**Crop spraying drone, 22 L**

**Who and why**
- Contractors and farms with small, wet or steep fields, where a tractor cannot go or crushes the crop.
- Two people, one pickup, many short flights a day.

**What it is**
- A battery-powered multirotor that carries 22 L (22 kg) of spray liquid.

**Targets**
- Take-off mass: 55 kg at most. Without battery and liquid: 25 kg at most, for two people to lift.
- In flight trim: 2.3 m at most either way. For transport: 1400 x 800 x 800 mm at most, reached without tools.
- Total thrust: at least 1.6 times the full weight, for gusts.
- Spray: at least 4 L/min, over a 6 m swath from 2 m above the crop.
- One charge sprays out a full load, covers two minutes of transit and leaves a fifth.
- Turnaround with fresh liquid and power: two minutes, no tools.
- Everything but the landing gear clears 100 mm stubble.
- The pilot sees ahead and down. Height over the crop and obstacles are sensed, and lights show its position.

**Environment**
- Crop chemicals, dust, sun, and a hose-down every evening.

**Must fit**
- Our dealers' battery: 51.8 V, 22 Ah, 550 A, 170 x 140 x 290 mm, 8 kg, contacts facing down.
- Farm-standard flat fan tips to ISO 8169.

**Volume and cost**
- 300 a year.
- Factory cost: 4,000 euros at most, without battery.

**How we make things**
- We are a small metalworking and assembly shop and buy in our plastics.
- We have no laminating room.
- Tooling money covers small steel moulds, not large ones.

The designer's answer:

**What 55 kg asks of the rotors**

At the mass limit the aircraft weighs 540 N. A thrust of 1.6 times that is 864 N. Rotor count comes first, because it sets the number of arms, motors and controllers.

Six rotors in a ring 2.3 m across can be about 740 mm each, which gives 2.6 m² of disc. Four 914 mm rotors give the same area (4 x π x 0.457²) within 2.03 m, with two drives fewer to pay for. I choose four. The price is that a stopped rotor brings the aircraft down. So the flight controller holds it inside a satellite fence, set in from the field's edge by the distance it can still cover from full speed while it brakes or falls, though that leaves edges unsprayed. Their width has to be worked out and put to the buyer, whose answer is open. If one rotor stops, the controller cuts the other three, so that they can't drive the aircraft over the edge. The manual keeps everyone, the crew too, out of the field during flight. The fence must be proven before release.

Each rotor lifts 135 N in hover at the limit and 240 N at 4500 rpm. The four give 960 N, or 1.78 times 540 N. Hover at 127 N takes 4.7 N m at 3270 rpm, so 135 N takes 5.0. The direct-drive motor is rated at 5.7 N m and peaks at 11, where full thrust takes 8.8. At 100 rpm/V the pack gives 5180 rpm unloaded, so no reducer is needed. Two 6001 bearings carry the shaft. Their static rating of about 2.4 kN is ten times the thrust.

**A load that leaves without tipping the aircraft**

Liquid is nearly half the take-off mass, so it has to sit near the middle. The tank passes down through the frame 31.5 mm ahead of the rotors' centre, and the battery stands behind it. Emptying it takes away 216 N x 0.0315 m = 6.8 N m about that centre, which the rotors trim out with about 3 N each.

A fixed tank would be simpler, but the aircraft would wait while someone measures and pours. A tank that lifts out can be mixed during the flight before. It hangs by its shoulders on two foam pads. A key lets it in only one way round, two spring bolts hold it, and a self-closing coupling under the sump parts the hose. Moulded guides line the corners of both bays, so neither tank nor battery scrapes on sheet edges.

The tank is 260 mm wide through the frame and 432 mm above it, and holds 23 L to the brim. Two moulded tubes tie its front to its back against bulging.

**Folding round the legs and spray bars**

An arm hanging straight down would all but touch the ground: from pin to lamp it measures 462 mm, and the arms stand 463 mm high. So the arms swing 125° along the flanks, the front pair back and down, the rear pair forward and up. The hinge pins lean 20° from upright, so the arms cross.

Full thrust bends the open joint with 240 N x 0.357 m = 86 N m. A latch that sent this through the 6 mm pin would let the pin's clearance shake the arm. Instead, a hand-turned collar draws two flat faces together and the pin only guides. If the joint tips about the face's rim, 24 mm from the axis, the collar pulls with at most 86 / 0.024 = 3.6 kN. That is 9.5 MPa on average over its 380 mm² shoulder. Pressure at one edge is higher and needs a test. Whether a hand's turn keeps the faces shut in flight, even as the nylon creeps, has to be worked out before release.

Six turns free the arm. Springs on the pin give about 6.5 kN x 0.13 x 6.5 mm x 2 faces = 11 N m of friction, against about 7 N m from a folded arm on the road. The leads cross the joint in a conduit that slides in the arm.

**Arms, frame and legs**

Outboard of the joint, mass matters most, so the arm is a bought carbon tube, 40 x 37 mm. Where it leaves the hinge it sees 240 N x 305 mm / 1683 mm³ = 43 MPa. The inner stub is 6061 tube, 40 x 36 mm, with 54 MPa at its socket.

Carbon plate would make lighter decks. We can't laminate, bought plate strains the cost aim, and plate can't be bent. Two 2 mm 5052 decks, 60 mm apart on four channel rails, carry their own eight tabs for the covers.

For landing I take 4 g. Each leg then bears 540 N, 121 mm outside its socket. That is 116 MPa in the 24 x 1.5 mm tube, and about 130 with the twist of the raked leg. Each side's two legs and skid are one bent tube.

**Spraying from under the rotors**

A boom across the body would need its own fold. A short bar under each rotor folds with the arm and puts the drops into the downwash. Each bar has a long and a short side. Turned about from arm to arm, one moulding spreads eight nozzles at 338, 401, 647 and 710 mm either side of the middle.

With 110° fans at 2 m, the swath is 1.42 + 4 x tan 55° = 7.1 m before wind and downwash. Eight size 015 tips pass 4.7 L/min at 0.3 MPa. Each of two 5 L/min pumps feeds one side, so it runs at about half its flow. Drip valves shut the nozzles when the pumps stop.

**Power from one pack**

Hover takes 4 x 4.7 N m x 342 rad/s = 6.4 kW at the shafts, or about 145 A with losses. Spraying 22 L takes 4.7 minutes. With two minutes of transit that uses 16 Ah of 22, even if the tank stayed full.

The pack drops onto an upright anti-spark socket. Two 56 mm² copper bars feed the drives, so no drive current crosses the circuit board. Each controller sits under its motor in a finned housing, in the downwash. A bought camera tilts 90° on its own motor. Its 45 g, even 10 mm off balance, asks 0.004 N m of the 0.05 rated. Two radars, headlights and four arm lamps complete the sensing and lighting.

**Processes for 300 a year**

- Rails, sockets, hinge halves and motor clamps are cut from 6061 profiles. A die is cheap, and the profile saves milling.
- Decks and brackets are laser-cut and bent with 2 mm inside radii.
- Motor parts are turned, so that their fits run true. Hubs and drive housings are milled.
- Blades, crossbars, collars, feet and guides are small or narrow mouldings, with draft. The collar's thread is cut afterwards, so its core pulls straight out.
- The tank is rotomoulded in HDPE, which needs no large steel mould but does need rounded corners and an even 3 mm wall.
- The covers are vacuum formed in ASA, which bears sun. One skirt tool serves nose and tail.
- The camera fork and headlamp housing are printed in nylon powder, because their pockets and holes open several ways, and 300 a year don't repay a mould with slides.

**Building and servicing it**

The lower deck takes the rails, the distribution board and the sockets with their stubs, and then the upper deck closes the frame. Legs, nose, pumps and electronics follow. The power lugs go on from above through a hatch, which later opens every stud and fuse. Arms come next, then motors, spray bars, tank and covers. Propellers are balanced on the bench and fitted before the battery. In the field, tips change with a quarter turn of their caps.

**Check against the brief**

- Payload 22 L: met, with 23 L to the brim.
- Take-off mass: met by estimate, 27.5 + 22 = 49.5 kg of 55. Without battery and liquid: 19.5 kg of 25. Weigh the first aircraft.
- Flight size: met, 1970 x 2026 mm over the propellers, within 2300.
- Transport size: about 1220 x 695 x 725 mm by layout, folded by hand, to be measured. The bars and blades cost much of that length.
- Thrust: 1.78 at the mass limit by calculation, against 1.6, but not yet shown. Its 4500 rpm takes 45 of the pack's 51.8 V even before losses in the windings, so the sag at 365 A must be measured. After 20 s the current cut leaves 1.56 there, and 1.73 at the estimated 49.5 kg. Above 53.6 kg that misses, and the socket needs a higher rating.
- Spray rate: met by calculation, 4.7 L/min with 0.3 MPa at the tips, against 4. Swath: to be tested.
- One charge: about a quarter left by calculation, to be flown.
- Two-minute turnaround: no tools needed, time to be tested.
- Stubble: met. The tank's feet are lowest, at 112 mm against 100.
- View, sensing and lights: fitted, range to be tested.
- Chemicals, dust, sun and washing: to be tested. EPDM swells in oil, so the filler and sump seals must change to FKM for oil-based mixes.
- Battery: open. Its 170 x 140 mm body has 0.3 to 0.9 mm of play a side in the guides. The model puts its contacts in a ledge that stands out 27.5 mm at its back, and gives it side latches that hold it in the deck. The dealers must confirm tolerance, ledge and latches, or guides, socket and hold-down must change.
- ISO 8169 tips: met, with 8.2 mm cap slots for their 8 mm flats.
- Cost: not costed. Parts, labour and moulds must be priced against the 4,000 euros. Aluminium decks, formed covers, shared mouldings and four drives serve it.

**Weak spots**

- Strength at full yaw: missed. A full yaw command may take one notch in the decks to the alloy's yield of about 193 MPa, or past it. The first frame gets strain gauges there. Before release, the notch must be reinforced, so that full yaw stays below yield with an airframe's usual margin. The doubler's thickness, reach and fastening have to be worked out from the measured strain, and the model doesn't have it yet.
- Full thrust draws about 365 A. The socket carries 300 A continuously and 500 A for 30 s, so full thrust must stay short. The speed controllers report their current, and the flight controller allows 20 s above 300 A in any minute, then cuts to 300 A. As power goes with thrust to the power of 1.5, that leaves 960 N x (300 / 365)^(2/3) = 842 N. Before release, the cut must be shown to work with the socket hot.
- A rubber ring marks the end of the collar's travel only by feel. Forced, it slides. A fixed stop on the tube must replace it, and isn't in the model yet.

design.py (build123d, millimetres) builds the pieces and their assembly, and ends with product, the parts list, where each made piece names the folder of its shop programs. Part 1 of 4:

FILE: design.py
"""Crop spraying quadcopter, 22 L: four cross-folding arms, plug-in tank and battery, eight nozzles."""

import functools
import math
from collections import namedtuple

from build123d import *


X, Y, Z = Vector(1, 0, 0), Vector(0, 1, 0), Vector(0, 0, 1)
SIDES = (1, -1)
CORNERS = [(1, -1), (1, 1), (-1, 1), (-1, -1)]  # front right, rear right, rear left, front left
PITCH = {3: 0.5, 4: 0.7, 5: 0.8, 6: 1.0, 12: 1.5, 18: 1.5, 20: 1.5}  # fine from M12 on
Bore = namedtuple("Bore", "at along d depth tap", defaults=(0,))  # tap: length of thread, d being its major size


def ring_of(radius, count, start=0):
    turns = [math.radians(start + 360 * k / count) for k in range(count)]
    return [(radius * math.cos(t), radius * math.sin(t)) for t in turns]


# Layout
ROTOR_X, ROTOR_Y, ARM_Z = 528, 556, 463
HINGE_AT, SOCKET_AT = 373, 516  # from the rotor, along the arm
# Front arms fold back and down, rear arms forward and up
HINGE_LEAN, FOLD = 20, 125
PROP_ANGLES = [48, 130, 50, 140]
SPIN = [1, -1, 1, -1]

SHEET, BEND_R, FRAME_H = 2, 2, 60
DECK_LOW, DECK_TOP = ARM_Z - FRAME_H / 2, ARM_Z + FRAME_H / 2
DECK_UNDER, DECK_OVER = DECK_LOW - SHEET, DECK_TOP + SHEET
DECK_CORNER = [(156, 112, 8), (204, 136, 6), (204, 214, 8), (109, 309, 8)]
RAIL_L, RAIL_W, RAIL_FLANGE, RAIL_WEB, RAIL_SCREWS = 260, 20, 6, 2, (-115, -30, 30, 115)
RAIL_X, RAIL_FRONT, RAIL_MID = 145, -146, 83
TANK_BAY, BATTERY_BAY = (131.5, 101, 12), (87.5, 72.5, 12)  # half width, half depth and corner radius
TANK_SWELL = [(135, 64, 3), (TANK_BAY[0], 70, 3), TANK_BAY, (104, TANK_BAY[1], 3), (98, 104.5, 3)]  # a quarter of the bay, relieved between its corners
GUIDE_WALL, GUIDE_LEG, GUIDE_SLOPE, GUIDE_LIP, GUIDE_LEAD, GUIDE_EAR = 1.6, 24, 0.01, (1.8, 8), 2.2, 2
KEY_SCREW, KEY_T, BATTERY_GUIDE_SCREW = 60, 4, (96, 54)
LATCH_X, LATCH_Z, LATCH_SCREW, LATCH_FLANGE, LATCH_BOLT, LATCH_BITE, LATCH_STROKE = 103, 510, 12, 3, 8, 6.5, 14
PILLAR_X, PILLAR_Y, SKIRT_SCREW, UPPER_WAY_D, LOWER_WAY_D = 30, 301, (195, 150), 45, 22
SOCKET_SIDE, SOCKET_BOLT, SOCKET_SLIT = 56, 22, 1.5
TAB_Y, TAB_TOP, TAB_SCREWS, COVER_SCREW_Z = (140, 182), 511, (149, 173), 505

# Legs
LEG_D, LEG_WALL, LEG_BEND, LEG_TOP = 24, 1.5, 48, 412
LEG_START, LEG_KNEE, SKID_X, SKID_Y = 139, 222, 304, 260
LEG_SOCKET_L, LEG_SOCKET_R, LEG_FLANGE = 40, 16.5, 5
LEG_LUG, LEG_PINCH = (26, -6, 8), (12, 21)  # the lug's end, underside and top; its screws

# Fold joint, along z from the collar's inner end
TUBE_D, TUBE_BORE, TUBE_END, TUBE_SEAT = 40, 37, 28, 18
CLAMP_PLAY, LEAD_IN = 0.1, 1  # of every slit bore that takes a tube
STUB_WALL, STUB_END, STUB_L, CROSS_BOLT_HOLE = 2, -24, 148, 5.1
SPLIT, PIN_X, PIN_Z, PIN_D, LUG_R, LUG_HALF = 16, 38, -12, 6, 9, 11
FORK_HALF, FORK_FLOOR, FORK_FRONT, FORK_STEP = 20, 9.5, -1.5, 3
BUSH_D, BUSH_FLANGE, THRUST_T, SPRING_H, M6_WASHER, PIN_FLATS = 12, (18, 2), 1.5, 1.7, 1.6, 15
SLOT_HALF = LUG_HALF + BUSH_FLANGE[1]
COLLAR_THREAD, COLLAR_PITCH, COLLAR_TURNS, COLLAR_L, COLLAR_RIBS = 52, 3, 6, 73, 24
ROOT_END, ROOT_SCREWS, ROOT_R, ROOT_STOCK_R, ROOT_THREAD_END, WAY_R = -86, (-40, -70), 27.5, 28, 3, 17
ROOT_OUTSIDE = [(ROOT_R - 0.5, ROOT_END), (ROOT_R, ROOT_END + 0.5), (ROOT_R, -34.5), (52, -21), (52, -8), (45, FORK_FRONT),
                (COLLAR_THREAD / 2, FORK_FRONT), (COLLAR_THREAD / 2, SPLIT - 2), (COLLAR_THREAD / 2 - 2, SPLIT)]
ROOT_SOCKET = [(20.6, ROOT_END), (20.1, ROOT_END + 0.5), (20.1, STUB_END), (WAY_R, STUB_END)]
ROOT_FACE = [(WAY_R + LEAD_IN, SPLIT), (WAY_R, SPLIT - LEAD_IN)]
SLEEVE_R, SLEEVE_STOCK_R, SLEEVE_L, SLEEVE_BACK, DOWEL_Z, DOWEL = 23.85, 24.25, 68, PIN_Z - LUG_R - 1, 45, (4, 6)
SLEEVE_OUTSIDE = [(SLEEVE_R - 0.5, SLEEVE_L), (SLEEVE_R, SLEEVE_L - 0.5), (SLEEVE_R, FORK_FRONT + 1.5), (SLEEVE_R + 1.5, FORK_FRONT), (50, FORK_FRONT)]
SLEEVE_SOCKET = [(20.6, SLEEVE_L), (20.1, SLEEVE_L - 0.5), (20.1, TUBE_SEAT), (WAY_R, TUBE_SEAT)]
COLLAR_MOUTH, COLLAR_THREAD_END = 1.5, SPLIT + 3
COLLAR_OUTSIDE = [(30.4, COLLAR_MOUTH), (30.3, 8), (30.1, 19), (28.8, 26), (28.2, 70), (25.5, COLLAR_L)]
COLLAR_INSIDE = [(20.5, COLLAR_L), (20.6, SLEEVE_L), (23.95, SLEEVE_L, 0.6), (24.55, COLLAR_MOUTH + 1.8), (26.3, COLLAR_MOUTH)]
DETENT_R, DETENT_ANGLE, DETENT_BALL, DETENT_L, DETENT_TOP, DETENT_STROKE, NOTCH_DEPTH = 29, 37.5, 3, 12, COLLAR_MOUTH - 0.3, 0.9, 1.25
PIN_PROFILE = [(2.4, -34), (2.99, -33.4), (2.99, LUG_HALF + THRUST_T), (5.97, LUG_HALF + THRUST_T), (5.97, FORK_HALF + 0.5), (9, FORK_HALF + 0.5), (9, 23.5), (8, 24.5)]
PIN_THREAD_END = -FORK_HALF - 1
CONDUIT_D, CONDUIT_Z, ANCHOR_Z, BOLT_SLEEVE = 18.5, (-72, 130), (-60, -50), (5.3, 8, 35)

# Drive unit, from the rotor's axis at the arm's height, x outward
CLAMP_HALF, CLAMP_R, CLAMP_SLIT, SADDLE = 50, 23, 1.5, (19, 24)
CLAMP_LUG_W, CLAMP_LUG_Z, CLAMP_LUG_END, PINCH_Z = 24, -36, -42, -29
POST_X, POST_SCREW, PINCH_SCREWS = -6, (15, 6.5), (-36, -6, 24)
WINDOW_W, WINDOW_Y, LEAD_X, LEAD_D = 10, 15, 37.5, 18
MOTOR_SCREWS = [(sx * 26, sy * 20.5) for sx, sy in CORNERS]
FLOOR_T, FLOOR_SCREWS = 1.5, [(-76, 20), (-76, -20)]
HOUSING_X, HOUSING_W, HOUSING_LOW, HOUSING_TOP, HOUSING_ROOF, HOUSING_WALL = (-82, 50), 52, SADDLE[1] + FLOOR_T, 51, 44.5, 2.5
HOUSING_DECK, MOTOR_PAD_D, PHASE_PAD_D = 47, 10, 13
FIN_X, FIN_TOP, FIN_T, FIN_PITCH, FINS = (-82, -56), 59, 2.5, 9.9, 6
PILOT_D, PILOT_BORE, PILOT_FLOOR, PHASE_X, PHASE_D = 27.9, 22, 49.4, 42, 9
BEARING, BEARING_Z = (12, 28, 8), (55, 72)  # 6001 2RS C3
STATOR_D, STATOR_BORE, STATOR_Z, SLOTS, MAGNETS = 96, 60, (59.5, 79.5), 36, 42
MOTOR_D, RING_BORE, RING_Z, BELL_TOP = 104, 100.4, (57, 86), 97
STATOR_SEAT_R = STATOR_BORE / 2 - 0.02  # 60 f7: the stator slides on to its shoulder and is bonded with retaining compound for 175 C
BASE_OUTSIDE = [(16.5, 82), (17, 81.5), (17, 80), (29.5, 80), (STATOR_SEAT_R, 79), (STATOR_SEAT_R, STATOR_Z[0]), (36.5, STATOR_Z[0]), (36.5, 55), (50, 55), (50, 51.5), (49.5, HOUSING_TOP)]
BASE_INSIDE = [(14.5, HOUSING_TOP), (13.99, 51.5), (13.99, 80), (12, 80), (12, 82)]  # 28 N7
BELL_UNDER = [(8.25, 80), (8.25, 83), (49.7, 83), (50.17, 83.5), (50.17, RING_Z[1]), (52, RING_Z[1])]
BELL_OVER = [(21.5, BELL_TOP), (22, 96.5), (22, 95), (43, 95), (44, 94), (44, 91), (51, 91), (52, 90)]
VENTS, VENT_R, VENT_SPOKE, VENT_TOP = 8, (21, 48.5), 4, 93
SHAFT_PROFILE = [(5.5, 55.4), (5.995, 55.9), (5.995, 80), (6.02, 80.5), (6.02, BELL_TOP), (7.98, BELL_TOP), (7.98, 99.5), (7.5, 100)]  # journals 12 g5: the inner rings slide on and are clamped
SHAFT_WASHER = (5.3, 15, 2)  # DIN 7349 M5
SHAFT_SCREW_Z = BEARING_Z[0] - SHAFT_WASHER[2]
LAMP_R, LAMP_SCREW_Y, LAMP_BOARD_D, LAMP_BOARD_T, LAMP_BOARD_Z, LAMP_PLUG_Y = 21, 6.5, 35, 1.6, 2, 8

# Propeller, 36 x 12
PROP_R, PROP_PITCH, BLADE_AT, BLADE_T, BLADE_EYE, BLADE_PIN, BLADE_SWING = 457, 305, 40, 9.3, 40, 8, 123
BLADE_BUSH_D, BLADE_FLANGE_D, BLADE_FLANGE_T = 18, 33, 2
BLADE_SHOULDER, BLADE_THREAD_L, BLADE_HEAD = 20, 11, (13, 5.5)  # ISO 7379 shoulder screw
HUB_FLOOR, HUB_BLOCK_D, HUB_L, HUB_W, HUB_SCREW_R, HUB_PLATE_T, WASHER_T, WAVE_GAP = 105, 39, 104, 26, 15, 4, 1, 0.7
HUB_TOP = HUB_FLOOR + BLADE_T + 2 * WASHER_T + WAVE_GAP
BLADE_SEAT = HUB_TOP + HUB_PLATE_T - BLADE_SHOULDER
BLADE_Z = HUB_FLOOR + WASHER_T + BLADE_T / 2
BLADE_ROWS = [  # span from the pivot, leading edge, trailing edge, thickness, share of the twist, share of the aerofoil, rise
    (0, 14, -14, 5.4, 0, 0, 0), (12, 14, -14, 5.4, 0, 0, 0), (24, 14, -14, 5.4, 0, 0, 0), (36, 15, -15.5, 5.4, 0.1, 0.15, 0),
    (52, 19, -22, 5.3, 0.4, 0.55, 0), (72, 24, -33, 5.1, 0.75, 0.9, 0), (98, 27, -41, 4.9, 0.95, 1, 0.3), (130, 27, -42, 4.5, 1, 1, 1),
    (170, 25.5, -39, 4.3, 1, 1, 2), (215, 23, -35, 4, 1, 1, 3.5), (260, 20, -31, 3.7, 1, 1, 5), (305, 17, -27, 3.3, 1, 1, 7),
    (343, 13.5, -24, 3, 1, 1, 9), (374, 9, -21.5, 2.6, 1, 1, 11), (399, 3, -20, 2.2, 1, 1, 12.5), (PROP_R - BLADE_AT, -6, -19, 1.8, 1, 1, 13.6)]

# Spray bar, from the post's axis at the arm's height
FLANGE_D, FLANGE_T, FLANGE_END = 44, 6, -78
POST_D, POST_WALL, POST_Z, POST_BOLTS = 18, 1, (CLAMP_LUG_Z - FLANGE_T, -205), (-62, -193)
BAR_ENDS, BAR_W, BAR_WALL, BAR_HUB_D, BAR_HUB_Z, BAR_TOP = (186, -123), 17, 3, 24, (-209, -183), -193
BAR_END_D, BAR_END_Z, NOZZLE_STEM, STEM_L, STEM_FLATS, STEM_NUT = 24, (-232, -219), 18, 18, 16, (22, 4)
BAR_BLEND = [(0, 9.5), (11, 8.5), (20, 3.2), (28, 0.9), (38, 0)]  # distance from the post, and how far an arm's back rises there to meet the hub
TEE_Y, TEE_Z, HOSE_D, SUCTION_D = 20, -181, 8, 10
NOZZLE_D, NOZZLE_COLLAR, NOZZLE_L, HOSE_SEAT, CAP_Z = 15, 21, 64, 2.5, -50  # from the bar's underside
BAYONET_D, BAYONET_R, BAYONET_W, BAYONET_Z, BAYONET_PLAY, TIP_FLATS = 17, 10.3, 5, (-57, -54), 0.4, 8
VALVE_Z, VALVE_D, VALVE_FACE, VALVE_SEAT, VALVE_PORT, VALVE_THREAD_END = -28, 20, 21, 20.5, 5.65, 12
TIE_AT = 175
SLACK_FROM, SLACK_R, SLACK_PITCH, POWER_D = -234, 13, 68, 6.3

# Tank
TANK_Y, TANK_DEPTH, TANK_WALL, TANK_EDGE, TANK_LOW, TANK_SHOULDER, TANK_TOP = (RAIL_FRONT + RAIL_MID) / 2, 196, 3, 10, 197, 497.5, 623
TANK_FACE = [(130, TANK_LOW, 13), (130, TANK_SHOULDER, 4), (216, TANK_SHOULDER, 13), (216, 586, 16), (147, TANK_TOP, 30),
             (-173, TANK_TOP, 30), (-216, 594, 16), (-216, TANK_SHOULDER, 13), (-130, TANK_SHOULDER, 4), (-130, TANK_LOW, 13)]
HANDLE_FACE = [(-158, 600, 12), (-158, 560, 12), (209, 560, 12), (209, 592, 14), (131, 690, 12), (-71, 690, 12)]
HANDLE_EYE = [(-114, 600, 4), (143, 600, 4), (143, 632, 6), (115, 666, 4), (-59, 666, 4)]
HANDLE_DEPTH, HANDLE_EDGE = 42, 7
FLUTES = [(0, 48, 6), (-68, 36, 3), (68, 36, 3)]  # x, width, depth
TIES, TIE_D = (376, 480), (34, 26)  # heights of the two tubes that tie the front to the back; their mouth and waist
KEY_X, KEY_W, KEYWAY_DEPTH, POCKET_D, POCKET_DEPTH = FLUTES[2][0], 6, 13, 14, 8.5
NECK_AT, NECK_LEAN, NECK_D, NECK_PITCH, NECK_TOP, NECK_BORE = (-212, TANK_Y, 670), 34, 108, 3, -4.7, 96
NECK_FOOT, NECK_SPIGOT, NECK_THREAD_END, TETHER_TOP, TETHER_SEAT_R = -55, 101, -28, -44, 53
TETHER_T, TETHER_EYE = 10, 61
NECK_OUTSIDE = [(51, NECK_TOP), (51, -11), (NECK_D / 2, -12), (NECK_D / 2, TETHER_TOP), (TETHER_SEAT_R, TETHER_TOP), (TETHER_SEAT_R, NECK_FOOT),
                (NECK_SPIGOT / 2, NECK_FOOT), (NECK_SPIGOT / 2, NECK_FOOT - TANK_WALL)]
SUMP_D, SUMP_PITCH, SUMP_END, SUMP_BORE, SUMP_SPIGOT, SUMP_THREAD_END = 36, 2, 177, 24, 30, 191
SUMP_OUTSIDE = [(16.4, SUMP_END), (16.4, SUMP_END + 1.5), (SUMP_D / 2, SUMP_END + 2.2), (SUMP_D / 2, TANK_LOW - 2.5), (21, TANK_LOW - 2.5), (21, TANK_LOW), (SUMP_SPIGOT / 2, TANK_LOW), (SUMP_SPIGOT / 2, TANK_LOW + TANK_WALL)]
FOOT_X, FOOT_W, FOOT_L, FOOT_H, FOOT_WALL, FOOT_SCREW_X, FOOT_NOTCH = 87, 50, 176, 85, 2, 14, 21
INSERT_D, INSERT_H = 10, 13
TANK_PAD = (20, 150, 4)

# Covers
COVER_T, COVER_X, NOSE_Y, CREASE_X, COVER_OPEN, COVER_DRAFT = 2, 213, 324, 110, 134, 3
SEAM_Z, SEAM_GAP, SKIRT_LOW, ARM_NOTCH, NOTCH_REAR = 486, 0.5, DECK_UNDER - COVER_T, (43, 441), -207
RECESS_X, RECESS_DEPTH, RECESS_TOP, FLANK_THINNING = 91, 6, 481, 0.88
RECESS_SCREW_X, RECESS_SCREW_Z, NOSE_TAB = 72, 443, 8
HOOD_LEAN, HOOD_BROW, HOOD_R, HOOD_EAVE, HOOD_RIDGE, HOOD_CREASE_R = (20, 6), 602, 180, 515, (121, 618), 7
TAIL_EAVE, TAIL_TOP, TAIL_INSET, TAIL_BAY = 515, 538, 30, (91, 270)

# Nose and equipment
FORK_W, FORK_Y, FORK_Z, FORK_SLOT, FORK_BACK, FORK_WALL = 82, (-358, -293), (357, SKIRT_LOW), 36, -309, 3
TILT_Y, TILT_Z, CAMERA = -342, 392, (33, 28, 52)
HEAD_W, HEAD_H, HEAD_Y, SPOT_X, SPOT_Z, SPOT_D = 98, 48, (-350, -326), 34, 450, 18
ANTENNA_X, ANTENNA_Y, ANTENNA_L = 106, -280, 162
SUMP_PORT_L, PUMP_PORT_L = 10, 7
PUMP_Y, PUMP_LOW, PUMP_SCREW, OUTLET_Z, INLET_Z = (-254, -198), FORK_Z[0] + 2, (28, 19), 384, 369
TRAY_X, TRAY_WALL_Y, TRAY_FRONT, TRAY_WIDE = (-54, 78), -163, -308, 70
BATTERY, BATTERY_Y, BATTERY_LOW = (170, 140, 290), 165.5, 300
CRADLE_X, CRADLE_W, CRADLE_SCREW = 87.5, 130, (101, 50)
PLUG_Y, PLUG_SCREW_X, PLUG_H, PLUG_PINS, PLUG_PIN = 250, 36, 14, (-21, -9, 9, 21), (8, 22)
BOARD, BOARD_Y, BOARD_Z, BOARD_SCREWS, PILLAR_WAY = (196, 56, 2), 268, DECK_LOW + 8, [(49, 253), (91, 278)], 11
BUS, BUS_Y, BUS_SCREW_X, MAIN_STUD_X, DRIVE_STUDS = (152, 14, 4), (268, 288), 27, 14, (68, 40, -40, -68)  # plus, minus; a stud for each arm
STUD_L, STUD_HEAD_D, STUD_HEAD_T = 15, {5: 8, 6: 9.5}, 1.2  # length under the head; heads by thread
KNURL_L, KNURL_BITE, KNURL_DEPTH, KNURL_TEETH = 2.4, 0.2, 0.3, {5: 20, 6: 24}  # the studs' necks; bite: how far the crests cut into the bar
STUD_RECESS, STUD_RECESS_PLAY = 1.4, 0.5  # the heads lie sunk in the bar's underside, clear of the board
FUSED_Y, FUSE_X, FUSED_PLUG_X = 251, (61, -61, -82), (71.5, -71.5, -92.5)
HATCH, HATCH_TONGUE, LID_SCREW = (100, 243, 296), (44, 260), (107, 252)  # half width, front, rear
MAST_Y, MAST_TOP, MAST_W, MAST_SCREW = -226, 562, 70, (24, -252)
UNITS = {"Flight controller": ((0, -180), (76, 54, 20)), "Power module": ((-99, -178), (56, 42, 16)), "Receiver": ((99, -178), (56, 44, 15))}
PAD_T, JACK = 3, (8, 5, 4)


# Sketches and features that many pieces use
def outline(points, plane=Plane.XY):
    """A closed outline through (x, y) or (x, y, corner radius)."""
    corners = []
    for before, here, after in zip(points[-1:] + points, points, points[1:] + points[:1]):
        p, radius = Vector(*here[:2]), here[2] if len(here) > 2 else 0
        a, b = (Vector(*before[:2]) - p).normalized(), (Vector(*after[:2]) - p).normalized()
        half = math.acos(max(-1, min(1, a.dot(b)))) / 2
        reach, rise = radius / math.tan(half), radius / math.sin(half) - radius
        corners.append([p + a * reach, p + (a + b).normalized() * rise, p + b * reach] if radius else [p])
    with BuildSketch(plane) as sketch:
        with BuildLine():
            for corner, following in zip(corners, corners[1:] + corners[:1]):
                if len(corner) == 3:
                    ThreePointArc(*corner)
                if (following[0] - corner[-1]).length > 1e-6:
                    Line(corner[-1], following[0])
        make_face()
    return sketch.sketch


def inset(points, by):
    """An anticlockwise outline moved inward, its corner radii following."""
    moved = []
    for before, here, after in zip(points[-1:] + points, points, points[1:] + points[:1]):
        p = Vector(*here[:2])
        a, b = (p - Vector(*before[:2])).normalized(), (Vector(*after[:2]) - p).normalized()
        q = p + Z.cross(a + b) * (by / (1 + a.dot(b)))
        moved.append((q.X, q.Y, here[2] - by * math.copysign(1, a.cross(b).Z) if len(here) > 2 and here[2] else 0))
    return moved


def rectangle(x0, x1, y0, y1, radius=0):
    return [(x0, y0, radius), (x1, y0, radius), (x1, y1, radius), (x0, y1, radius)]


def both_ways(half):
    """The right half of an outline, and its mirror image."""
    return half + [(-x, *rest) for x, *rest in half[::-1]]


def level(z):
    return Plane.XY.offset(z)


def across(y):
    """The plane of x and z at y; it faces forward."""
    return Plane.XZ.offset(-y)


def flatted(d, flats, plane):
    """A circle with two flats that run along x."""
    with BuildSketch(plane) as sketch:
        Circle(d / 2)
        Rectangle(d + 2, flats, mode=Mode.INTERSECT)
    return sketch.sketch


def block(x0, x1, y0, y1, z0, z1, radius=0, mode=Mode.ADD, taper=0):
    extrude(outline(rectangle(x0, x1, y0, y1, radius), level(z0)), z1 - z0, mode=mode, taper=taper)


def turned(profile, mode=Mode.ADD, plane=Plane.XY):
    """Revolves (radius, height) points about the plane's normal."""
    side = Plane(plane.origin, x_dir=plane.x_dir, z_dir=-plane.y_dir)
    revolve(outline(profile, side), Axis(plane.origin, plane.z_dir), mode=mode)


def rod(at, along, d, length, mode=Mode.ADD):
    with Locations(Plane(at, z_dir=along)):
        Cylinder(d / 2, length, align=(Align.CENTER, Align.CENTER, Align.MIN), mode=mode)


def drilled(bores):
    for bore in bores:
        core = (bore.d - PITCH[bore.d]) / 2 if bore.tap else bore.d / 2
        if 0 < bore.tap < bore.depth:
            profile = [(0, 0), (bore.d / 2, 0), (bore.d / 2, bore.tap), (core, bore.tap), (core, bore.depth), (0, bore.depth + 0.6 * core)]
            turned(profile, Mode.SUBTRACT, Plane(bore.at, z_dir=bore.along))
        else:
            rod(bore.at, bore.along, bore.d, bore.depth, Mode.SUBTRACT)


def lead_in(at, along, d):
    """A chamfer at the mouth of a slit bore for a tube of diameter d."""
    r = (d + CLAMP_PLAY) / 2
    turned([(0, 0), (r + LEAD_IN, 0), (r - LEAD_IN, 2 * LEAD_IN), (0, 2 * LEAD_IN)], Mode.SUBTRACT, Plane(at, z_dir=along))


def folded(path, plane):
    """The section of sheet that is bent along a path of points on its middle."""
    points = [Vector(*p) for p in path]
    legs = [(b - a).normalized() for a, b in zip(points, points[1:])]
    faces = []
    for by in (SHEET / 2, -SHEET / 2):
        corners = [(p + Z.cross(a + b) * (by / (1 + a.dot(b))), a.cross(b).Z) for p, a, b in zip(points, legs[:1] + legs, legs + legs[-1:])]
        faces.append([(p.X, p.Y, BEND_R + SHEET / 2 - by * math.copysign(1, turn) if turn else 0) for p, turn in corners])
    return outline(faces[0] + faces[1][::-1], plane)


def seat(at, up=Z):
    return Plane(at, z_dir=up).location


def thread(male, d, pitch, start, end):
    return {"male": male, "d": d, "pitch": pitch, "from": list(start), "to": list(end)}


def port_thread(d, pitch, length):
    return [thread(True, d, pitch, (0, 0, 0), (0, 0, -length))]


def tapped(bores):
    return [thread(False, b.d, PITCH[b.d], b.at, Vector(b.at) + b.along * b.tap) for b in bores if b.tap]


# Where the arms, joints and bars stand
ARMS = [Pos(sx * ROTOR_X, sy * ROTOR_Y, ARM_Z) * Rot(0, 0, math.degrees(math.atan2(sy, sx))) for sx, sy in CORNERS]
ALONG_ARM = Plane((0, 0, 0), x_dir=Y, z_dir=X).location
ROLLS = [-HINGE_LEAN, 180 - HINGE_LEAN, HINGE_LEAN, 180 + HINGE_LEAN]
HINGES = [arm * Pos(-HINGE_AT, 0, 0) * Rot(roll, 0, 0) * ALONG_ARM for arm, roll in zip(ARMS, ROLLS)]
SOCKETS = [arm * Pos(-SOCKET_AT, 0, 0) for arm in ARMS]
ROTORS = [Pos(arm.position) * Rot(0, 0, angle) for arm, angle in zip(ARMS, PROP_ANGLES)]
PIVOTS = [rotor * Rot(0, 0, turn) * Pos(BLADE_AT, 0, BLADE_Z) for rotor in ROTORS for turn in (0, 180)]
BARS = [Pos((arm * Pos(POST_X, 0, 0)).position) * Rot(0, 0, 0 if sx * sy > 0 else 180) for arm, (sx, sy) in zip(ARMS, CORNERS)]
NOZZLES = [bar * Pos(x, 0, BAR_END_Z[0]) * Rot(0, 0, 0 if x > 0 else 180) for bar in BARS for x in BAR_ENDS]
LAMPS = [arm * Pos(CLAMP_HALF, 0, 0) * ALONG_ARM for arm in ARMS]
NECK = Pos(NECK_AT) * Rot(0, -NECK_LEAN, 0)
RAILS = [Pos(RAIL_X, 0, ARM_Z) * Rot(0, 0, -90), Pos(-RAIL_X, 0, ARM_Z) * Rot(0, 0, 90), Pos(0, RAIL_FRONT, ARM_Z), Pos(0, RAIL_MID, ARM_Z)]
PUMPS = [Pos(0, y, PUMP_LOW) * Rot(0, 0, turn) for y, turn in zip(PUMP_Y, (180, 0))]


def spot(place, *at):
    return (place * Pos(*at)).position


def way(place, *along):
    return spot(place, *along) - place.position


def plan(points):
    return [(p.X, p.Y) for p in points]


LEG_X, LEG_Y = SOCKETS[1].position.X, SOCKETS[1].position.Y
BOLT_SPREAD = SOCKET_BOLT * math.sqrt(2)
RAIL_HOLES = plan(spot(rail, x, 0, 0) for rail in RAILS for x in RAIL_SCREWS)
LEG_HOLES = [(sx * LEG_X, sy * LEG_Y + s * BOLT_SPREAD) for sx, sy in CORNERS for s in SIDES]
INNER_HOLES = [(sx * (LEG_X - BOLT_SPREAD), sy * LEG_Y) for sx, sy in CORNERS]
OUTER_HOLES = [(sx * (LEG_X + BOLT_SPREAD), sy * LEG_Y) for sx, sy in CORNERS]
CENTRE_HOLES = [(sx * LEG_X, sy * LEG_Y) for sx, sy in CORNERS]
SKIRT_HOLES = [(sx * SKIRT_SCREW[0], sy * SKIRT_SCREW[1]) for sx, sy in CORNERS]
UPPER_WAYS, LOWER_WAYS = [(s * 84, -236) for s in SIDES], [(s * 84, -226) for s in SIDES] + [(-64, 272)]
PILLARS = [(sx * PILLAR_X, sy * PILLAR_Y) for sx, sy in CORNERS]
CRADLE_HOLES = [(sx * CRADLE_SCREW[0], BATTERY_Y + sy * CRADLE_SCREW[1]) for sx, sy in CORNERS]
BOARD_HOLES = [(s * x, y) for x, y in BOARD_SCREWS for s in SIDES]
BUS_HOLES = [(s * BUS_SCREW_X, y) for y in BUS_Y for s in SIDES]
LID_HOLES = [(s * LID_SCREW[0], LID_SCREW[1]) for s in SIDES]
BATTERY_GUIDE_HOLES = [(sx * BATTERY_GUIDE_SCREW[0], BATTERY_Y + sy * BATTERY_GUIDE_SCREW[1]) for sx, sy in CORNERS]
KEY_HOLES = [(x, RAIL_MID) for x in (KEY_SCREW, RAIL_SCREWS[2])]
GUIDE_TOP = DECK_OVER + GUIDE_EAR
LATCH_HOLES = [(s * (LATCH_X + by), RAIL_MID) for by in (-LATCH_SCREW, LATCH_SCREW) for s in SIDES]
MAST_HOLES = [(s * MAST_SCREW[0], MAST_SCREW[1]) for s in SIDES]
PLUG_HOLES = [(s * PLUG_SCREW_X, PLUG_Y) for s in SIDES]
TRAY_HOLES = [(x, RAIL_FRONT) for x in RAIL_SCREWS[1:3]]
FORK_HOLES = [(s * 14, -PILLAR_Y) for s in SIDES]
PUMP_HOLES = [(sx * PUMP_SCREW[0], y + sy * PUMP_SCREW[1]) for y in PUMP_Y for sx, sy in CORNERS]
FOOT_HOLES = [(sx * FOOT_X + s * FOOT_SCREW_X, TANK_Y) for sx, s in CORNERS]
COVER_SLOPE = math.tan(math.radians(COVER_DRAFT))


def cover_face(sx, y):
    """The place of a cover screw, z out of the cover's side."""
    return seat((sx * (COVER_X - COVER_SLOPE * (COVER_SCREW_Z - SEAM_Z)), y, COVER_SCREW_Z), (sx, 0, COVER_SLOPE))


def recess_floor(z):
    """How far the floor of a skirt's recess stands from the middle."""
    return NOSE_Y - RECESS_DEPTH - COVER_SLOPE * (SEAM_Z - z)


COVER_SCREWS = [cover_face(sx, sy * y) for sy in (-1, 1) for sx in SIDES for y in TAB_SCREWS]
RECESS_SCREWS = [seat((sx * RECESS_SCREW_X, sy * recess_floor(RECESS_SCREW_Z), RECESS_SCREW_Z), (0, sy, -COVER_SLOPE)) for sy in (-1, 1) for sx in SIDES]
SKIRT_FLANK = FLANK_THINNING * COVER_T


# Frame
def bay(quarter, z, by=0):
    """The outline of a bay about its middle; it narrows downward with the draft of its guides."""
    half = both_ways(quarter)
    return inset(half + [(-x, -y, r) for x, y, r in half], by + GUIDE_SLOPE * (DECK_OVER - z))


def deck_plan(z):
    corner = DECK_CORNER
    with BuildSketch(level(z)) as sketch:
        add(outline(both_ways([(x, -y, r) for x, y, r in corner[::-1]] + corner)))
        for quarter, middle in ((TANK_SWELL, TANK_Y), ([BATTERY_BAY], BATTERY_Y)):
            add(outline([(x, y + middle, r) for x, y, r in bay(quarter, z + SHEET)]), mode=Mode.SUBTRACT)
        with Locations(RAIL_HOLES + LEG_HOLES + INNER_HOLES + OUTER_HOLES + PILLARS + PLUG_HOLES):
            Circle(2.25, mode=Mode.SUBTRACT)
        with Locations(CENTRE_HOLES):
            Circle(2.75, mode=Mode.SUBTRACT)
    return sketch.sketch


def lower_deck_path():
    """The lower deck's middle line from the side: two tabs at each end stand behind the skirt's recess."""
    return both_ways([(recess_floor(z) - SKIRT_FLANK - SHEET / 2 * math.hypot(1, COVER_SLOPE), z) for z in (RECESS_SCREW_Z + NOSE_TAB, DECK_UNDER + SHEET / 2)])


def make_lower_deck():
    with BuildPart() as part:
        for side in SIDES:
            extrude(folded(lower_deck_path(), Plane.YZ.offset(side * RECESS_SCREW_X)), NOSE_TAB, both=True)
        block(-RECESS_X, RECESS_X, -PILLAR_Y, PILLAR_Y, DECK_UNDER, DECK_LOW, mode=Mode.SUBTRACT)
        extrude(deck_plan(DECK_UNDER), SHEET)
        block(-46, 46, PUMP_Y[0] - 32, PUMP_Y[1] + 32, DECK_UNDER, DECK_LOW, 12, Mode.SUBTRACT)
        with BuildSketch(level(DECK_UNDER)):
            for holes, d in ((CRADLE_HOLES + SKIRT_HOLES, 5.4), (BOARD_HOLES, 4.2), ([(s * ANTENNA_X, ANTENNA_Y) for s in SIDES], 6.5), (LOWER_WAYS, LOWER_WAY_D)):
                with Locations(holes):
                    Circle(d / 2)
        extrude(amount=SHEET, mode=Mode.SUBTRACT)
        drilled(Bore(screw.position, -way(screw, 0, 0, 1), 4.2, 6) for screw in RECESS_SCREWS)
    return part.part


def upper_deck_path():
    """The upper deck's middle line from the front: its four tabs lean with the covers."""
    heights = (TAB_TOP, DECK_TOP + SHEET / 2)
    right = [(COVER_X - COVER_SLOPE * (z - SEAM_Z) - (COVER_T + SHEET / 2) * math.hypot(1, COVER_SLOPE), z) for z in heights]
    return both_ways(right)


def make_upper_deck():
    with BuildPart() as part:
        for front in (-TAB_Y[0], TAB_Y[1]):
            extrude(folded(upper_deck_path(), across(front)), TAB_Y[1] - TAB_Y[0])
        block(-200, 200, -TAB_Y[1], TAB_Y[1], DECK_TOP, DECK_OVER, mode=Mode.SUBTRACT)
        extrude(deck_plan(DECK_TOP), SHEET)
        with BuildSketch(level(DECK_TOP)):
            for holes, d in ((MAST_HOLES + LID_HOLES + BATTERY_GUIDE_HOLES, 5.4), (KEY_HOLES[:1] + LATCH_HOLES[:2], 4.5), (UPPER_WAYS, UPPER_WAY_D)):
                with Locations(holes):
                    Circle(d / 2)
            with Locations((0, PLUG_Y)):
                SlotOverall(54, 10)
            add(outline(both_ways([(*HATCH_TONGUE, 3), (HATCH_TONGUE[0], HATCH[1], 3), (*HATCH[:2], 4), (HATCH[0], HATCH[2], 6)])))
        extrude(amount=SHEET, mode=Mode.SUBTRACT)
        drilled(Bore(screw.position, -way(screw, 0, 0, 1), 4.2, 6) for screw in COVER_SCREWS)
    return part.part


def make_service_lid():
    """Shuts the hatch over the board: under it every stud, fuse and plug is open from above"""
    side, front, rear = LID_SCREW[0] + 7, HATCH[1] - 2.5, PILLAR_Y + 6.5
    with BuildPart() as part:
        half = [(HATCH_TONGUE[0], HATCH_TONGUE[1] + 0.5, 1), (HATCH_TONGUE[0], front, 2), (side, front, 3), (side, rear - 11, 4), (side - 11, rear, 4)]
        extrude(outline(both_ways(half), level(DECK_OVER)), FLOOR_T)
        drilled(Bore((x, y, DECK_OVER), Z, 4.5, FLOOR_T) for x, y in LID_HOLES + PILLARS if y > 0)
    return part.part


def rail_section():
    w, h = RAIL_W / 2, FRAME_H / 2
    return outline([(w, -h, 0.5), (w, h, 0.5), (-w, h, 0.5), (-w, h - RAIL_FLANGE, 0.5), (w - RAIL_WEB, h - RAIL_FLANGE, 2),
                    (w - RAIL_WEB, RAIL_FLANGE - h, 2), (-w, RAIL_FLANGE - h, 0.5), (-w, -h, 0.5)], Plane.YZ)


RAIL_BORES = [Bore((x, 0, s * FRAME_H / 2), -s * Z, 4, RAIL_FLANGE, RAIL_FLANGE) for x in RAIL_SCREWS for s in SIDES] + [
    Bore((x, 0, FRAME_H / 2), -Z, 4, RAIL_FLANGE, RAIL_FLANGE) for x, y in KEY_HOLES[:1] + LATCH_HOLES[:2]]


def make_frame_rail():
    """An open channel, in which the leads run."""
    with BuildPart() as part:
        extrude(rail_section(), RAIL_L / 2, both=True)
        drilled(RAIL_BORES)
    return part.part


def socket_section():
    w, h = SOCKET_SIDE / 2, FRAME_H / 2
    top = both_ways([(w, h, 0.5), (17, h, 0.5), (17, 19, 2), (7, 24, 2), (7, h, 0.5)])
    with BuildSketch(Plane.YZ) as sketch:
        add(outline(top + [(-y, -z, r) for y, z, r in top]))
        Circle((TUBE_D + CLAMP_PLAY) / 2, mode=Mode.SUBTRACT)
    return sketch.sketch


SOCKET_BORES = [Bore((x * SOCKET_BOLT, y * SOCKET_BOLT, s * FRAME_H / 2), -s * Z, d, depth) for s in SIDES
                for (x, y), d, depth in [((0, 0), CROSS_BOLT_HOLE, 14), *[(corner, 4.5, FRAME_H / 2) for corner in CORNERS]]]


def make_arm_socket():
    """Two of the four bolts that hold it between the decks cross its slit."""
    with BuildPart() as part:
        extrude(socket_section(), SOCKET_SIDE / 2, both=True)
        block(-SOCKET_SIDE, SOCKET_SIDE, 0, SOCKET_SIDE, -SOCKET_SLIT / 2, SOCKET_SLIT / 2, mode=Mode.SUBTRACT)
        lead_in((SOCKET_SIDE / 2, 0, 0), -X, TUBE_D)
        drilled(SOCKET_BORES)
    return part.part


def leg_socket_section():
    top, w, (end, under, over) = DECK_UNDER - LEG_TOP, BOLT_SPREAD + 7, LEG_LUG
    section = both_ways([(LEG_SOCKET_R, -LEG_SOCKET_R, 9), (LEG_SOCKET_R, top - LEG_FLANGE, 2.5), (w, top - LEG_FLANGE, 1), (w, top, 1)])
    section[1:1] = [(LEG_SOCKET_R, under, 0.8), (end, under, 1), (end, over, 1), (LEG_SOCKET_R, over, 2.5)]
    with BuildSketch(Plane.YZ) as sketch:
        add(outline(section))
        Circle((LEG_D + CLAMP_PLAY) / 2, mode=Mode.SUBTRACT)
    return sketch.sketch


LEG_JAW = LEG_LUG[2] - SOCKET_SLIT / 2
LEG_SOCKET_BORES = [*[Bore((0, y, DECK_UNDER - LEG_TOP), -Z, d, depth) for y, d, depth in ((-BOLT_SPREAD, 4.5, LEG_FLANGE), (BOLT_SPREAD, 4.5, LEG_FLANGE), (0, 5.5, 36))],
                    *[Bore((s * LEG_PINCH[0], LEG_PINCH[1], LEG_LUG[1]), Z, 4.5, -LEG_LUG[1] - SOCKET_SLIT / 2) for s in SIDES],
                    *[Bore((s * LEG_PINCH[0], LEG_PINCH[1], SOCKET_SLIT / 2), Z, 4, LEG_JAW, LEG_JAW) for s in SIDES]]


def make_leg_socket():
    """Two screws across its slit pinch the leg; the cross bolt only places it."""
    with BuildPart() as part:
        extrude(leg_socket_section(), LEG_SOCKET_L / 2, both=True)
        block(-LEG_SOCKET_L, LEG_SOCKET_L, 0, LEG_LUG[0], -SOCKET_SLIT / 2, SOCKET_SLIT / 2, mode=Mode.SUBTRACT)
        lead_in((LEG_SOCKET_L / 2, 0, 0), -X, LEG_D)
        drilled(LEG_SOCKET_BORES)
    return part.part


LEG_PATH = [(LEG_START, -LEG_Y, LEG_TOP), (LEG_KNEE, -LEG_Y, LEG_TOP), (SKID_X, -SKID_Y, LEG_D / 2), (SKID_X, SKID_Y, LEG_D / 2), (LEG_KNEE, LEG_Y, LEG_TOP), (LEG_START, LEG_Y, LEG_TOP)]
LEG_BORES = [Bore((LEG_X, s * LEG_Y, LEG_TOP + LEG_D / 2), -Z, 5.5, LEG_D) for s in SIDES]


def make_leg():
    """Two legs and their skid, bent from one tube."""
    with BuildPart() as part:
        with BuildLine() as path:
            FilletPolyline(*LEG_PATH, radius=LEG_BEND)
        with BuildSketch(Plane(LEG_PATH[0], z_dir=X)):
            Circle(LEG_D / 2)
            Circle(LEG_D / 2 - LEG_WALL, mode=Mode.SUBTRACT)
        sweep(path=path.line)
        drilled(LEG_BORES)
    return part.part


CRADLE_PATH = both_ways([(CRADLE_SCREW[0] + 9, DECK_UNDER - SHEET / 2), (CRADLE_X, DECK_UNDER - SHEET / 2), (CRADLE_X, BATTERY_LOW - SHEET / 2)])


def make_battery_cradle():
    with BuildPart() as part:
        extrude(folded(CRADLE_PATH, across(BATTERY_Y)), CRADLE_W / 2, both=True)
        window = rectangle(BATTERY_Y - 45, BATTERY_Y + 45, BATTERY_LOW + 18, DECK_UNDER - 20, 12)
        extrude(outline(window, Plane.YZ), CRADLE_X + SHEET, both=True, mode=Mode.SUBTRACT)
        block(-62, 62, BATTERY_Y - 42, BATTERY_Y + 42, BATTERY_LOW - SHEET, BATTERY_LOW, 12, Mode.SUBTRACT)
        drilled(Bore((x, y, DECK_UNDER), -Z, 4.5, SHEET) for x, y in CRADLE_HOLES)
    return part.part


def guide_room(corner, low=DECK_UNDER):
    """What a pair of guides leaves free in a bay, with the lead-in at its top."""
    rows = ((low, GUIDE_WALL), (DECK_OVER, GUIDE_WALL), (DECK_OVER + GUIDE_LIP[1], GUIDE_WALL - GUIDE_LEAD))
    with BuildPart() as part:
        loft([outline(bay([corner], z, by), level(z)) for z, by in rows], ruled=True)
    return part.part


def guide(corner, flange, holes, lip_from):
    """Lines two corners of a bay through both decks; it hangs by its flange, and has a lip from a place in y on."""
    w, d, (lip, high) = *corner[:2], GUIDE_LIP
    with BuildPart() as part:
        for side in SIDES:
            block(*sorted((side * (w - GUIDE_LEG), side * (w + 10))), d - GUIDE_LEG, d + 10, DECK_OVER, DECK_UNDER, taper=3)
            block(*sorted((side * (w - GUIDE_LEG), side * (w + 10))), lip_from, d + 10, DECK_OVER, DECK_OVER + high, taper=3)
        with BuildPart(mode=Mode.INTERSECT):
            for rows in (((DECK_UNDER, 0), (DECK_OVER, 0)), ((DECK_OVER, lip), (DECK_OVER + high, lip - 0.2))):
                loft([outline(bay([corner], z, -by), level(z)) for z, by in rows], ruled=True)
        extrude(outline(flange, level(DECK_OVER)), GUIDE_EAR)
        add(guide_room(corner), mode=Mode.SUBTRACT)
        drilled(Bore((x, y, DECK_OVER), Z, 4.5, GUIDE_EAR) for x, y in holes)
    return part.part


def make_battery_guide():
    """Drawn about the battery's middle. Two leave it 0.3 to 0.9 of play, so it meets its pins within 1.6 mm, where their cones take 3."""
    (w, d, r), (x, y), lip = BATTERY_BAY, BATTERY_GUIDE_SCREW, GUIDE_LIP[0]
    flange = both_ways([(x + 6, d - GUIDE_LEG, 2), (x + 6, y + 6, 2), (w + lip, y + 6), (w + lip, d + lip, r + lip)])
    return guide(BATTERY_BAY, flange, [(s * x, y) for s in SIDES], d - GUIDE_LEG)


TRAY_PATH = [(TRAY_FRONT, FORK_Z[0] - SHEET / 2), (TRAY_WALL_Y, FORK_Z[0] - SHEET / 2), (TRAY_WALL_Y, DECK_UNDER - SHEET / 2), (RAIL_FRONT + 9, DECK_UNDER - SHEET / 2)]
SUCTION_TEE = Pos(0, TRAY_WALL_Y + 11, INLET_Z)


def make_pump_tray():
    with BuildPart() as part:
        extrude(folded(TRAY_PATH, Plane.YZ), TRAY_WIDE / 2, both=True)
        block(*TRAY_X, TRAY_FRONT + 16, TRAY_WALL_Y - 10, FORK_Z[0] - SHEET, FORK_Z[0], 8)
        for side in SIDES:
            extrude(outline(rectangle(*sorted((side * 22, side * 50)), INLET_Z - 7, INLET_Z + 9, 5), across(TRAY_WALL_Y)), SHEET, both=True, mode=Mode.SUBTRACT)
        drilled(Bore((x, y, FORK_Z[0]), -Z, 3.4, SHEET) for x, y in PUMP_HOLES + FORK_HOLES)
        drilled(Bore((x, y, DECK_UNDER), -Z, 4.5, SHEET) for x, y in TRAY_HOLES)
        drilled([Bore((0, TRAY_WALL_Y - SHEET / 2, INLET_Z + 14), Y, 3.4, SHEET)])
    return part.part


def make_pump_pad():
    with BuildPart() as part:
        block(-35, 35, -26, 26, -2, 0, 6)
        block(-19, 19, -12, 12, -2, 0, 6, Mode.SUBTRACT)
        drilled(Bore((sx * PUMP_SCREW[0], sy * PUMP_SCREW[1], 0), -Z, 3.4, 2) for sx, sy in CORNERS)
    return part.part


def make_tank_pad():
    """Spreads the full tank's weight along its shoulder; the rail screws stand in its holes."""
    with BuildPart() as part:
        with BuildSketch():
            RectangleRounded(*TANK_PAD[:2], 4)
            with Locations([(0, y - TANK_Y) for y in RAIL_SCREWS[1:3]]):
                Circle(4.5, mode=Mode.SUBTRACT)
        extrude(amount=TANK_PAD[2])
    return part.part


MAST_PATH = [(MAST_Y - 34, DECK_OVER + SHEET / 2), (MAST_Y, DECK_OVER + SHEET / 2), (MAST_Y, MAST_TOP - SHEET / 2), (MAST_Y + 64, MAST_TOP - SHEET / 2)]
RADAR_SCREWS = [(s * 22, 535) for s in SIDES]


def make_radar_bracket():
    """Carries the obstacle radar on its face and the satellite compass on its roof."""
    with BuildPart() as part:
        extrude(folded(MAST_PATH, Plane.YZ), MAST_W / 2, both=True)
        drilled(Bore((x, y, DECK_OVER), Z, 4.5, SHEET) for x, y in MAST_HOLES)
        drilled(Bore((x, MAST_Y - SHEET / 2, z), Y, 3.4, SHEET) for x, z in RADAR_SCREWS)
    return part.part


# Fold joint
STUB_BORES = [Bore((s * TUBE_D / 2, 0, z), -s * X, 5.1, 4) for z in ROOT_SCREWS for s in SIDES] + [
    Bore((x, y, HINGE_AT - SOCKET_AT), -Vector(x, y).normalized(), CROSS_BOLT_HOLE, TUBE_D) for s in SIDES for x, y in ring_of(TUBE_D / 2, 1, 90 + s * HINGE_LEAN)]


def make_stub_tube():
    """Drilled for either lean of the joint."""
    with BuildPart() as part:
        turned(rectangle(TUBE_D / 2 - STUB_WALL, TUBE_D / 2, STUB_END - STUB_L, STUB_END))
        drilled(STUB_BORES)
    return part.part


def keyhole(radius, rib):
    """The extruded section of a hinge half: a tube with one rib, of which the upper half is given."""
    with BuildSketch() as sketch:
        Circle(radius)
        add(outline([(x, -y, *corner) for x, y, *corner in rib] + rib[::-1]))
        Circle(WAY_R, mode=Mode.SUBTRACT)
    return sketch.sketch


def root_section():
    """A step on each cheek keys the pin's head."""
    step, high = PIN_X - PIN_FLATS / 2 - 0.2, FORK_HALF + FORK_STEP
    return keyhole(ROOT_STOCK_R, [(0, high), (step, high, 0.5), (step, FORK_HALF, 0.4), (PIN_X + FORK_FLOOR, FORK_HALF, 1.5)])

def sleeve_section():
    return keyhole(SLEEVE_STOCK_R, [(0, LUG_HALF), (PIN_X + LUG_R + 1, LUG_HALF, 1.5)])


DETENT_AT = ring_of(DETENT_R, 1, DETENT_ANGLE)[0]
ROOT_BORES = [Bore((s * ROOT_R, 0, z), -s * X, 5, 8.5, 8.5) for z in ROOT_SCREWS for s in SIDES]
DETENT_BORE = Bore((*DETENT_AT, FORK_FRONT), -Z, 5, 15, 12)
ROOT_SLOT = rectangle(-4, 62, -SLOT_HALF, SLOT_HALF, 8.5)


def make_hinge_root():
    """The fixed half: a socket for the stub, a fork for the pin, and a slotted spigot with the collar's thread; the bush goes into the lower cheek."""
    with BuildPart() as part:
        turned(ROOT_OUTSIDE + ROOT_FACE + ROOT_SOCKET[::-1])
        extrude(root_section(), -ROOT_END, both=True, mode=Mode.INTERSECT)
        extrude(outline(ROOT_SLOT, level(PIN_Z - FORK_FLOOR)), 50, mode=Mode.SUBTRACT)
        rod((PIN_X, -FORK_HALF, PIN_Z), Y, BUSH_D, 2 * FORK_HALF, Mode.SUBTRACT)
        drilled([*ROOT_BORES, DETENT_BORE])
    return part.part


def lug_outline():
    """The sleeve's lug seen along the pin; its flat heel meets the fork's floor when the arm is folded."""
    heel = math.radians(180 - FOLD)
    on_heel = lambda x: (PIN_X + x, PIN_Z + (FORK_FLOOR - x * math.sin(heel)) / math.cos(heel))
    return [(10, -5), (22, PIN_Z - LUG_R, 10), (PIN_X + LUG_R, PIN_Z - LUG_R, LUG_R), (*on_heel(LUG_R), 6.5), on_heel(0)]


SLEEVE_TAIL = rectangle(0, 60, -LUG_HALF, LUG_HALF)
SLEEVE_BORES = [Bore((x, y, DOWEL_Z), -Vector(x, y).normalized(), DOWEL[0], DOWEL[1]) for s in SIDES for x, y in ring_of(SLEEVE_R, 1, 180 + s * HINGE_LEAN)]


def make_hinge_sleeve():
    """The moving half: its tail reaches the pin through the root's slot. The arm tube is bonded in, clocked by a dowel in the hole for its lean."""
    with BuildPart() as part:
        extrude(outline(SLEEVE_TAIL, level(SLEEVE_BACK)), SPLIT - SLEEVE_BACK)
        rod((0, 0, SPLIT), Z, COLLAR_THREAD, SLEEVE_L - SPLIT)
        turned(SLEEVE_OUTSIDE + [(SLEEVE_OUTSIDE[-1][0], SLEEVE_BACK), (WAY_R, SLEEVE_BACK)] + SLEEVE_SOCKET[::-1], Mode.INTERSECT)
        extrude(sleeve_section(), SLEEVE_L, both=True, mode=Mode.INTERSECT)
        lug = lug_outline()
        extrude(outline(lug + [(60, lug[-1][1]), (60, -30), (lug[0][0], -30)], Plane.XZ), LUG_HALF, both=True, mode=Mode.SUBTRACT)
        drilled([Bore((PIN_X, -LUG_HALF, PIN_Z), Y, PIN_D, 2 * LUG_HALF), *SLEEVE_BORES])
    return part.part


def make_hinge_pin():
    """A flat of its head lies against the root's step, so it turns neither with its nut nor with the arm.

    Two conical springs squeeze the lug between bronze faces with 6.5 kN: 11 N m of friction, where a folded arm asks 7 on the road.
    """
    with BuildPart() as part:
        turned([(0, PIN_PROFILE[0][1]), *PIN_PROFILE, (0, PIN_PROFILE[-1][1])])
        block(-PIN_FLATS / 2, PIN_FLATS / 2, -PIN_FLATS, PIN_FLATS, PIN_PROFILE[0][1], PIN_PROFILE[-1][1], mode=Mode.INTERSECT)
    return part.part


@functools.cache
def collar_body():
    with BuildPart() as part:
        turned([(0, COLLAR_MOUTH), *COLLAR_OUTSIDE, (0, COLLAR_L)])
        with BuildSketch(level(COLLAR_OUTSIDE[1][1])):
            with PolarLocations(27.85, COLLAR_RIBS):
                Rectangle(4.8, 3.2)
        extrude(amount=52, taper=0.6)
    return part.part


def collar_blank():
    notch = [(-NOTCH_DEPTH, COLLAR_MOUTH), (NOTCH_DEPTH, COLLAR_MOUTH), (0, COLLAR_MOUTH + NOTCH_DEPTH)]
    with BuildPart() as part:
        add(collar_body())
        turned([(0, COLLAR_MOUTH), (0, COLLAR_L), *COLLAR_INSIDE], Mode.SUBTRACT)
        for k in range(COLLAR_RIBS // 2):
            extrude(outline(notch, Plane.YZ.rotated((0, 0, DETENT_ANGLE + 360 * k / COLLAR_RIBS))), 40, both=True, mode=Mode.SUBTRACT)
    return part.part


def make_lock_collar():
    """A union nut: it screws onto the root, and its shoulder draws the sleeve onto the root's end face. A sprung ball in its notched mouth keeps it from running back."""
    with BuildPart() as part:
        add(collar_blank())
        rod((0, 0, 0), Z, COLLAR_THREAD, COLLAR_THREAD_END, Mode.SUBTRACT)
    return part.part


def make_conduit_anchor():
    """A rubber ring in the stub that holds the end of the fold's conduit"""
    with BuildPart() as part:
        turned(rectangle(CONDUIT_D / 2 - 0.25, TUBE_D / 2 - STUB_WALL + 0.2, *ANCHOR_Z))
    return part.part


# Drive unit
def clamp_section():
    with BuildSketch(Plane.YZ) as sketch:
        Circle(CLAMP_R)
        add(outline(both_ways([(16, 10), (16, SADDLE[0]), (HOUSING_W / 2, SADDLE[0], 0.5), (HOUSING_W / 2, SADDLE[1], 0.5)])))
        add(outline(rectangle(-CLAMP_LUG_W / 2, CLAMP_LUG_W / 2, CLAMP_LUG_Z, -10, 1.5)))
        Circle((TUBE_D + CLAMP_PLAY) / 2, mode=Mode.SUBTRACT)
    return sketch.sketch


PINCH_HALF = (CLAMP_LUG_W - CLAMP_SLIT) / 2
POST_SCREWS = [(POST_X + s * POST_SCREW[0], s * POST_SCREW[1]) for s in SIDES]
CLOCK_BORES = [Bore((0, s * CLAMP_R, 0), -s * Y, 4, 3.5, 3.5) for s in SIDES]
CLAMP_BORES = [
    *CLOCK_BORES,
    *[Bore((x, y, SADDLE[1]), -Z, 4.5, SADDLE[1] - SADDLE[0]) for x, y in MOTOR_SCREWS],
    Bore((LEAD_X, 0, SADDLE[1]), -Z, LEAD_D, 8),
    *[Bore((x, CLAMP_LUG_W / 2, PINCH_Z), -Y, 4.5, PINCH_HALF) for x in PINCH_SCREWS],
    *[Bore((x, -CLAMP_LUG_W / 2, PINCH_Z), Y, 4, PINCH_HALF, PINCH_HALF) for x in PINCH_SCREWS],
    *[Bore((x, y, CLAMP_LUG_Z), Z, 4, 14, 11.5) for x, y in POST_SCREWS],
    *[Bore((CLAMP_HALF, s * LAMP_SCREW_Y, PINCH_Z), -X, 3, 11, 9) for s in SIDES]]
CLAMP_WINDOWS = [[(x - WINDOW_W / 2, -30), (x + WINDOW_W / 2, -30), (x + WINDOW_W / 2, SADDLE[0], 3.2), (x - WINDOW_W / 2, SADDLE[0], 3.2)] for x in sorted({x for x, y in MOTOR_SCREWS})]
CLAMP_TRIM = [(-60, -46), (CLAMP_LUG_END, -46), (CLAMP_LUG_END, -CLAMP_R - 0.5, 4.5), (-60, -CLAMP_R - 0.5)]


def make_motor_clamp():
    """A slit band with a saddle; the windows in its flanks let a key reach the motor screws. A screw in each flank enters the tube and sets the rotor upright."""
    with BuildPart() as part:
        extrude(clamp_section(), CLAMP_HALF, both=True)
        block(-CLAMP_HALF, CLAMP_HALF, -CLAMP_SLIT / 2, CLAMP_SLIT / 2, CLAMP_LUG_Z, 0, mode=Mode.SUBTRACT)
        for window in CLAMP_WINDOWS:
            for side in SIDES:
                extrude(outline(window, across(side * WINDOW_Y)), -side * 12, mode=Mode.SUBTRACT)
        extrude(outline(CLAMP_TRIM, Plane.XZ), CLAMP_LUG_W, both=True, mode=Mode.SUBTRACT)
        lead_in((-CLAMP_HALF, 0, 0), X, TUBE_D)
        drilled(CLAMP_BORES)
    return part.part


HOUSING_PLAN = rectangle(*HOUSING_X, -HOUSING_W / 2, HOUSING_W / 2, 4)


def housing_pocket():
    """The controller's room, drawn in round the six screws."""
    wide, narrow, (back, front) = HOUSING_W / 2 - HOUSING_WALL, 16, (HOUSING_X[0] + HOUSING_WALL, HOUSING_X[1] - 2)
    half = [(back, narrow - 1, 4.2), (FLOOR_SCREWS[0][0] + 5, narrow - 1, 3), (FLOOR_SCREWS[0][0] + 11, wide, 4.2)]
    for x in sorted({x for x, y in MOTOR_SCREWS}):
        half += [(x - 9, wide, 4.2), (x - 3, narrow, 4), (x + 3, narrow, 4), (x + 9, wide, 4.2)]
    half += [(front, wide, 4.2)]
    return [(x, -y, r) for x, y, r in half] + half[::-1]


FIN_Y = [(k - (FINS - 1) / 2) * FIN_PITCH for k in range(FINS)]
HOUSING_BORES = [*[Bore((x, y, HOUSING_LOW), Z, 4.5, HOUSING_TOP - HOUSING_LOW) for x, y in MOTOR_SCREWS],
                 *[Bore((x, y, HOUSING_LOW), Z, 3, 11, 9) for x, y in FLOOR_SCREWS],
                 Bore((PHASE_X, 0, HOUSING_ROOF), Z, PHASE_D, HOUSING_TOP - HOUSING_ROOF)]


HOUSING_PADS = [*[(at, MOTOR_PAD_D) for at in MOTOR_SCREWS], ((PHASE_X, 0), PHASE_PAD_D)]


def make_drive_housing():
    """Holds the potted controller, and sheds its heat by fins in the downwash. The motor stands on pads, between which its air enters and its water leaves."""
    with BuildPart() as part:
        for y in FIN_Y:
            block(*FIN_X, y - FIN_T / 2, y + FIN_T / 2, HOUSING_DECK, FIN_TOP)
        extrude(outline(HOUSING_PLAN, level(HOUSING_DECK)), FIN_TOP - HOUSING_DECK, mode=Mode.INTERSECT)
        extrude(outline(HOUSING_PLAN, level(HOUSING_LOW)), HOUSING_DECK - HOUSING_LOW)
        for at, d in HOUSING_PADS:
            rod((*at, HOUSING_DECK), Z, d, HOUSING_TOP - HOUSING_DECK)
        rod((0, 0, HOUSING_DECK), Z, PILOT_D, BEARING_Z[0] - HOUSING_DECK)
        rod((0, 0, PILOT_FLOOR), Z, PILOT_BORE, BEARING_Z[0] - PILOT_FLOOR, Mode.SUBTRACT)
        extrude(outline(housing_pocket(), level(HOUSING_LOW)), HOUSING_ROOF - HOUSING_LOW, mode=Mode.SUBTRACT)
        drilled(HOUSING_BORES)
    return part.part


def make_housing_floor():
    with BuildPart() as part:
        with BuildSketch(level(SADDLE[1])):
            add(outline(HOUSING_PLAN))
            for holes, d in ((MOTOR_SCREWS, 4.5), (FLOOR_SCREWS, 3.4), ([(LEAD_X, 0)], LEAD_D)):
                with Locations(holes):
                    Circle(d / 2, mode=Mode.SUBTRACT)
        extrude(amount=FLOOR_T)
    return part.part
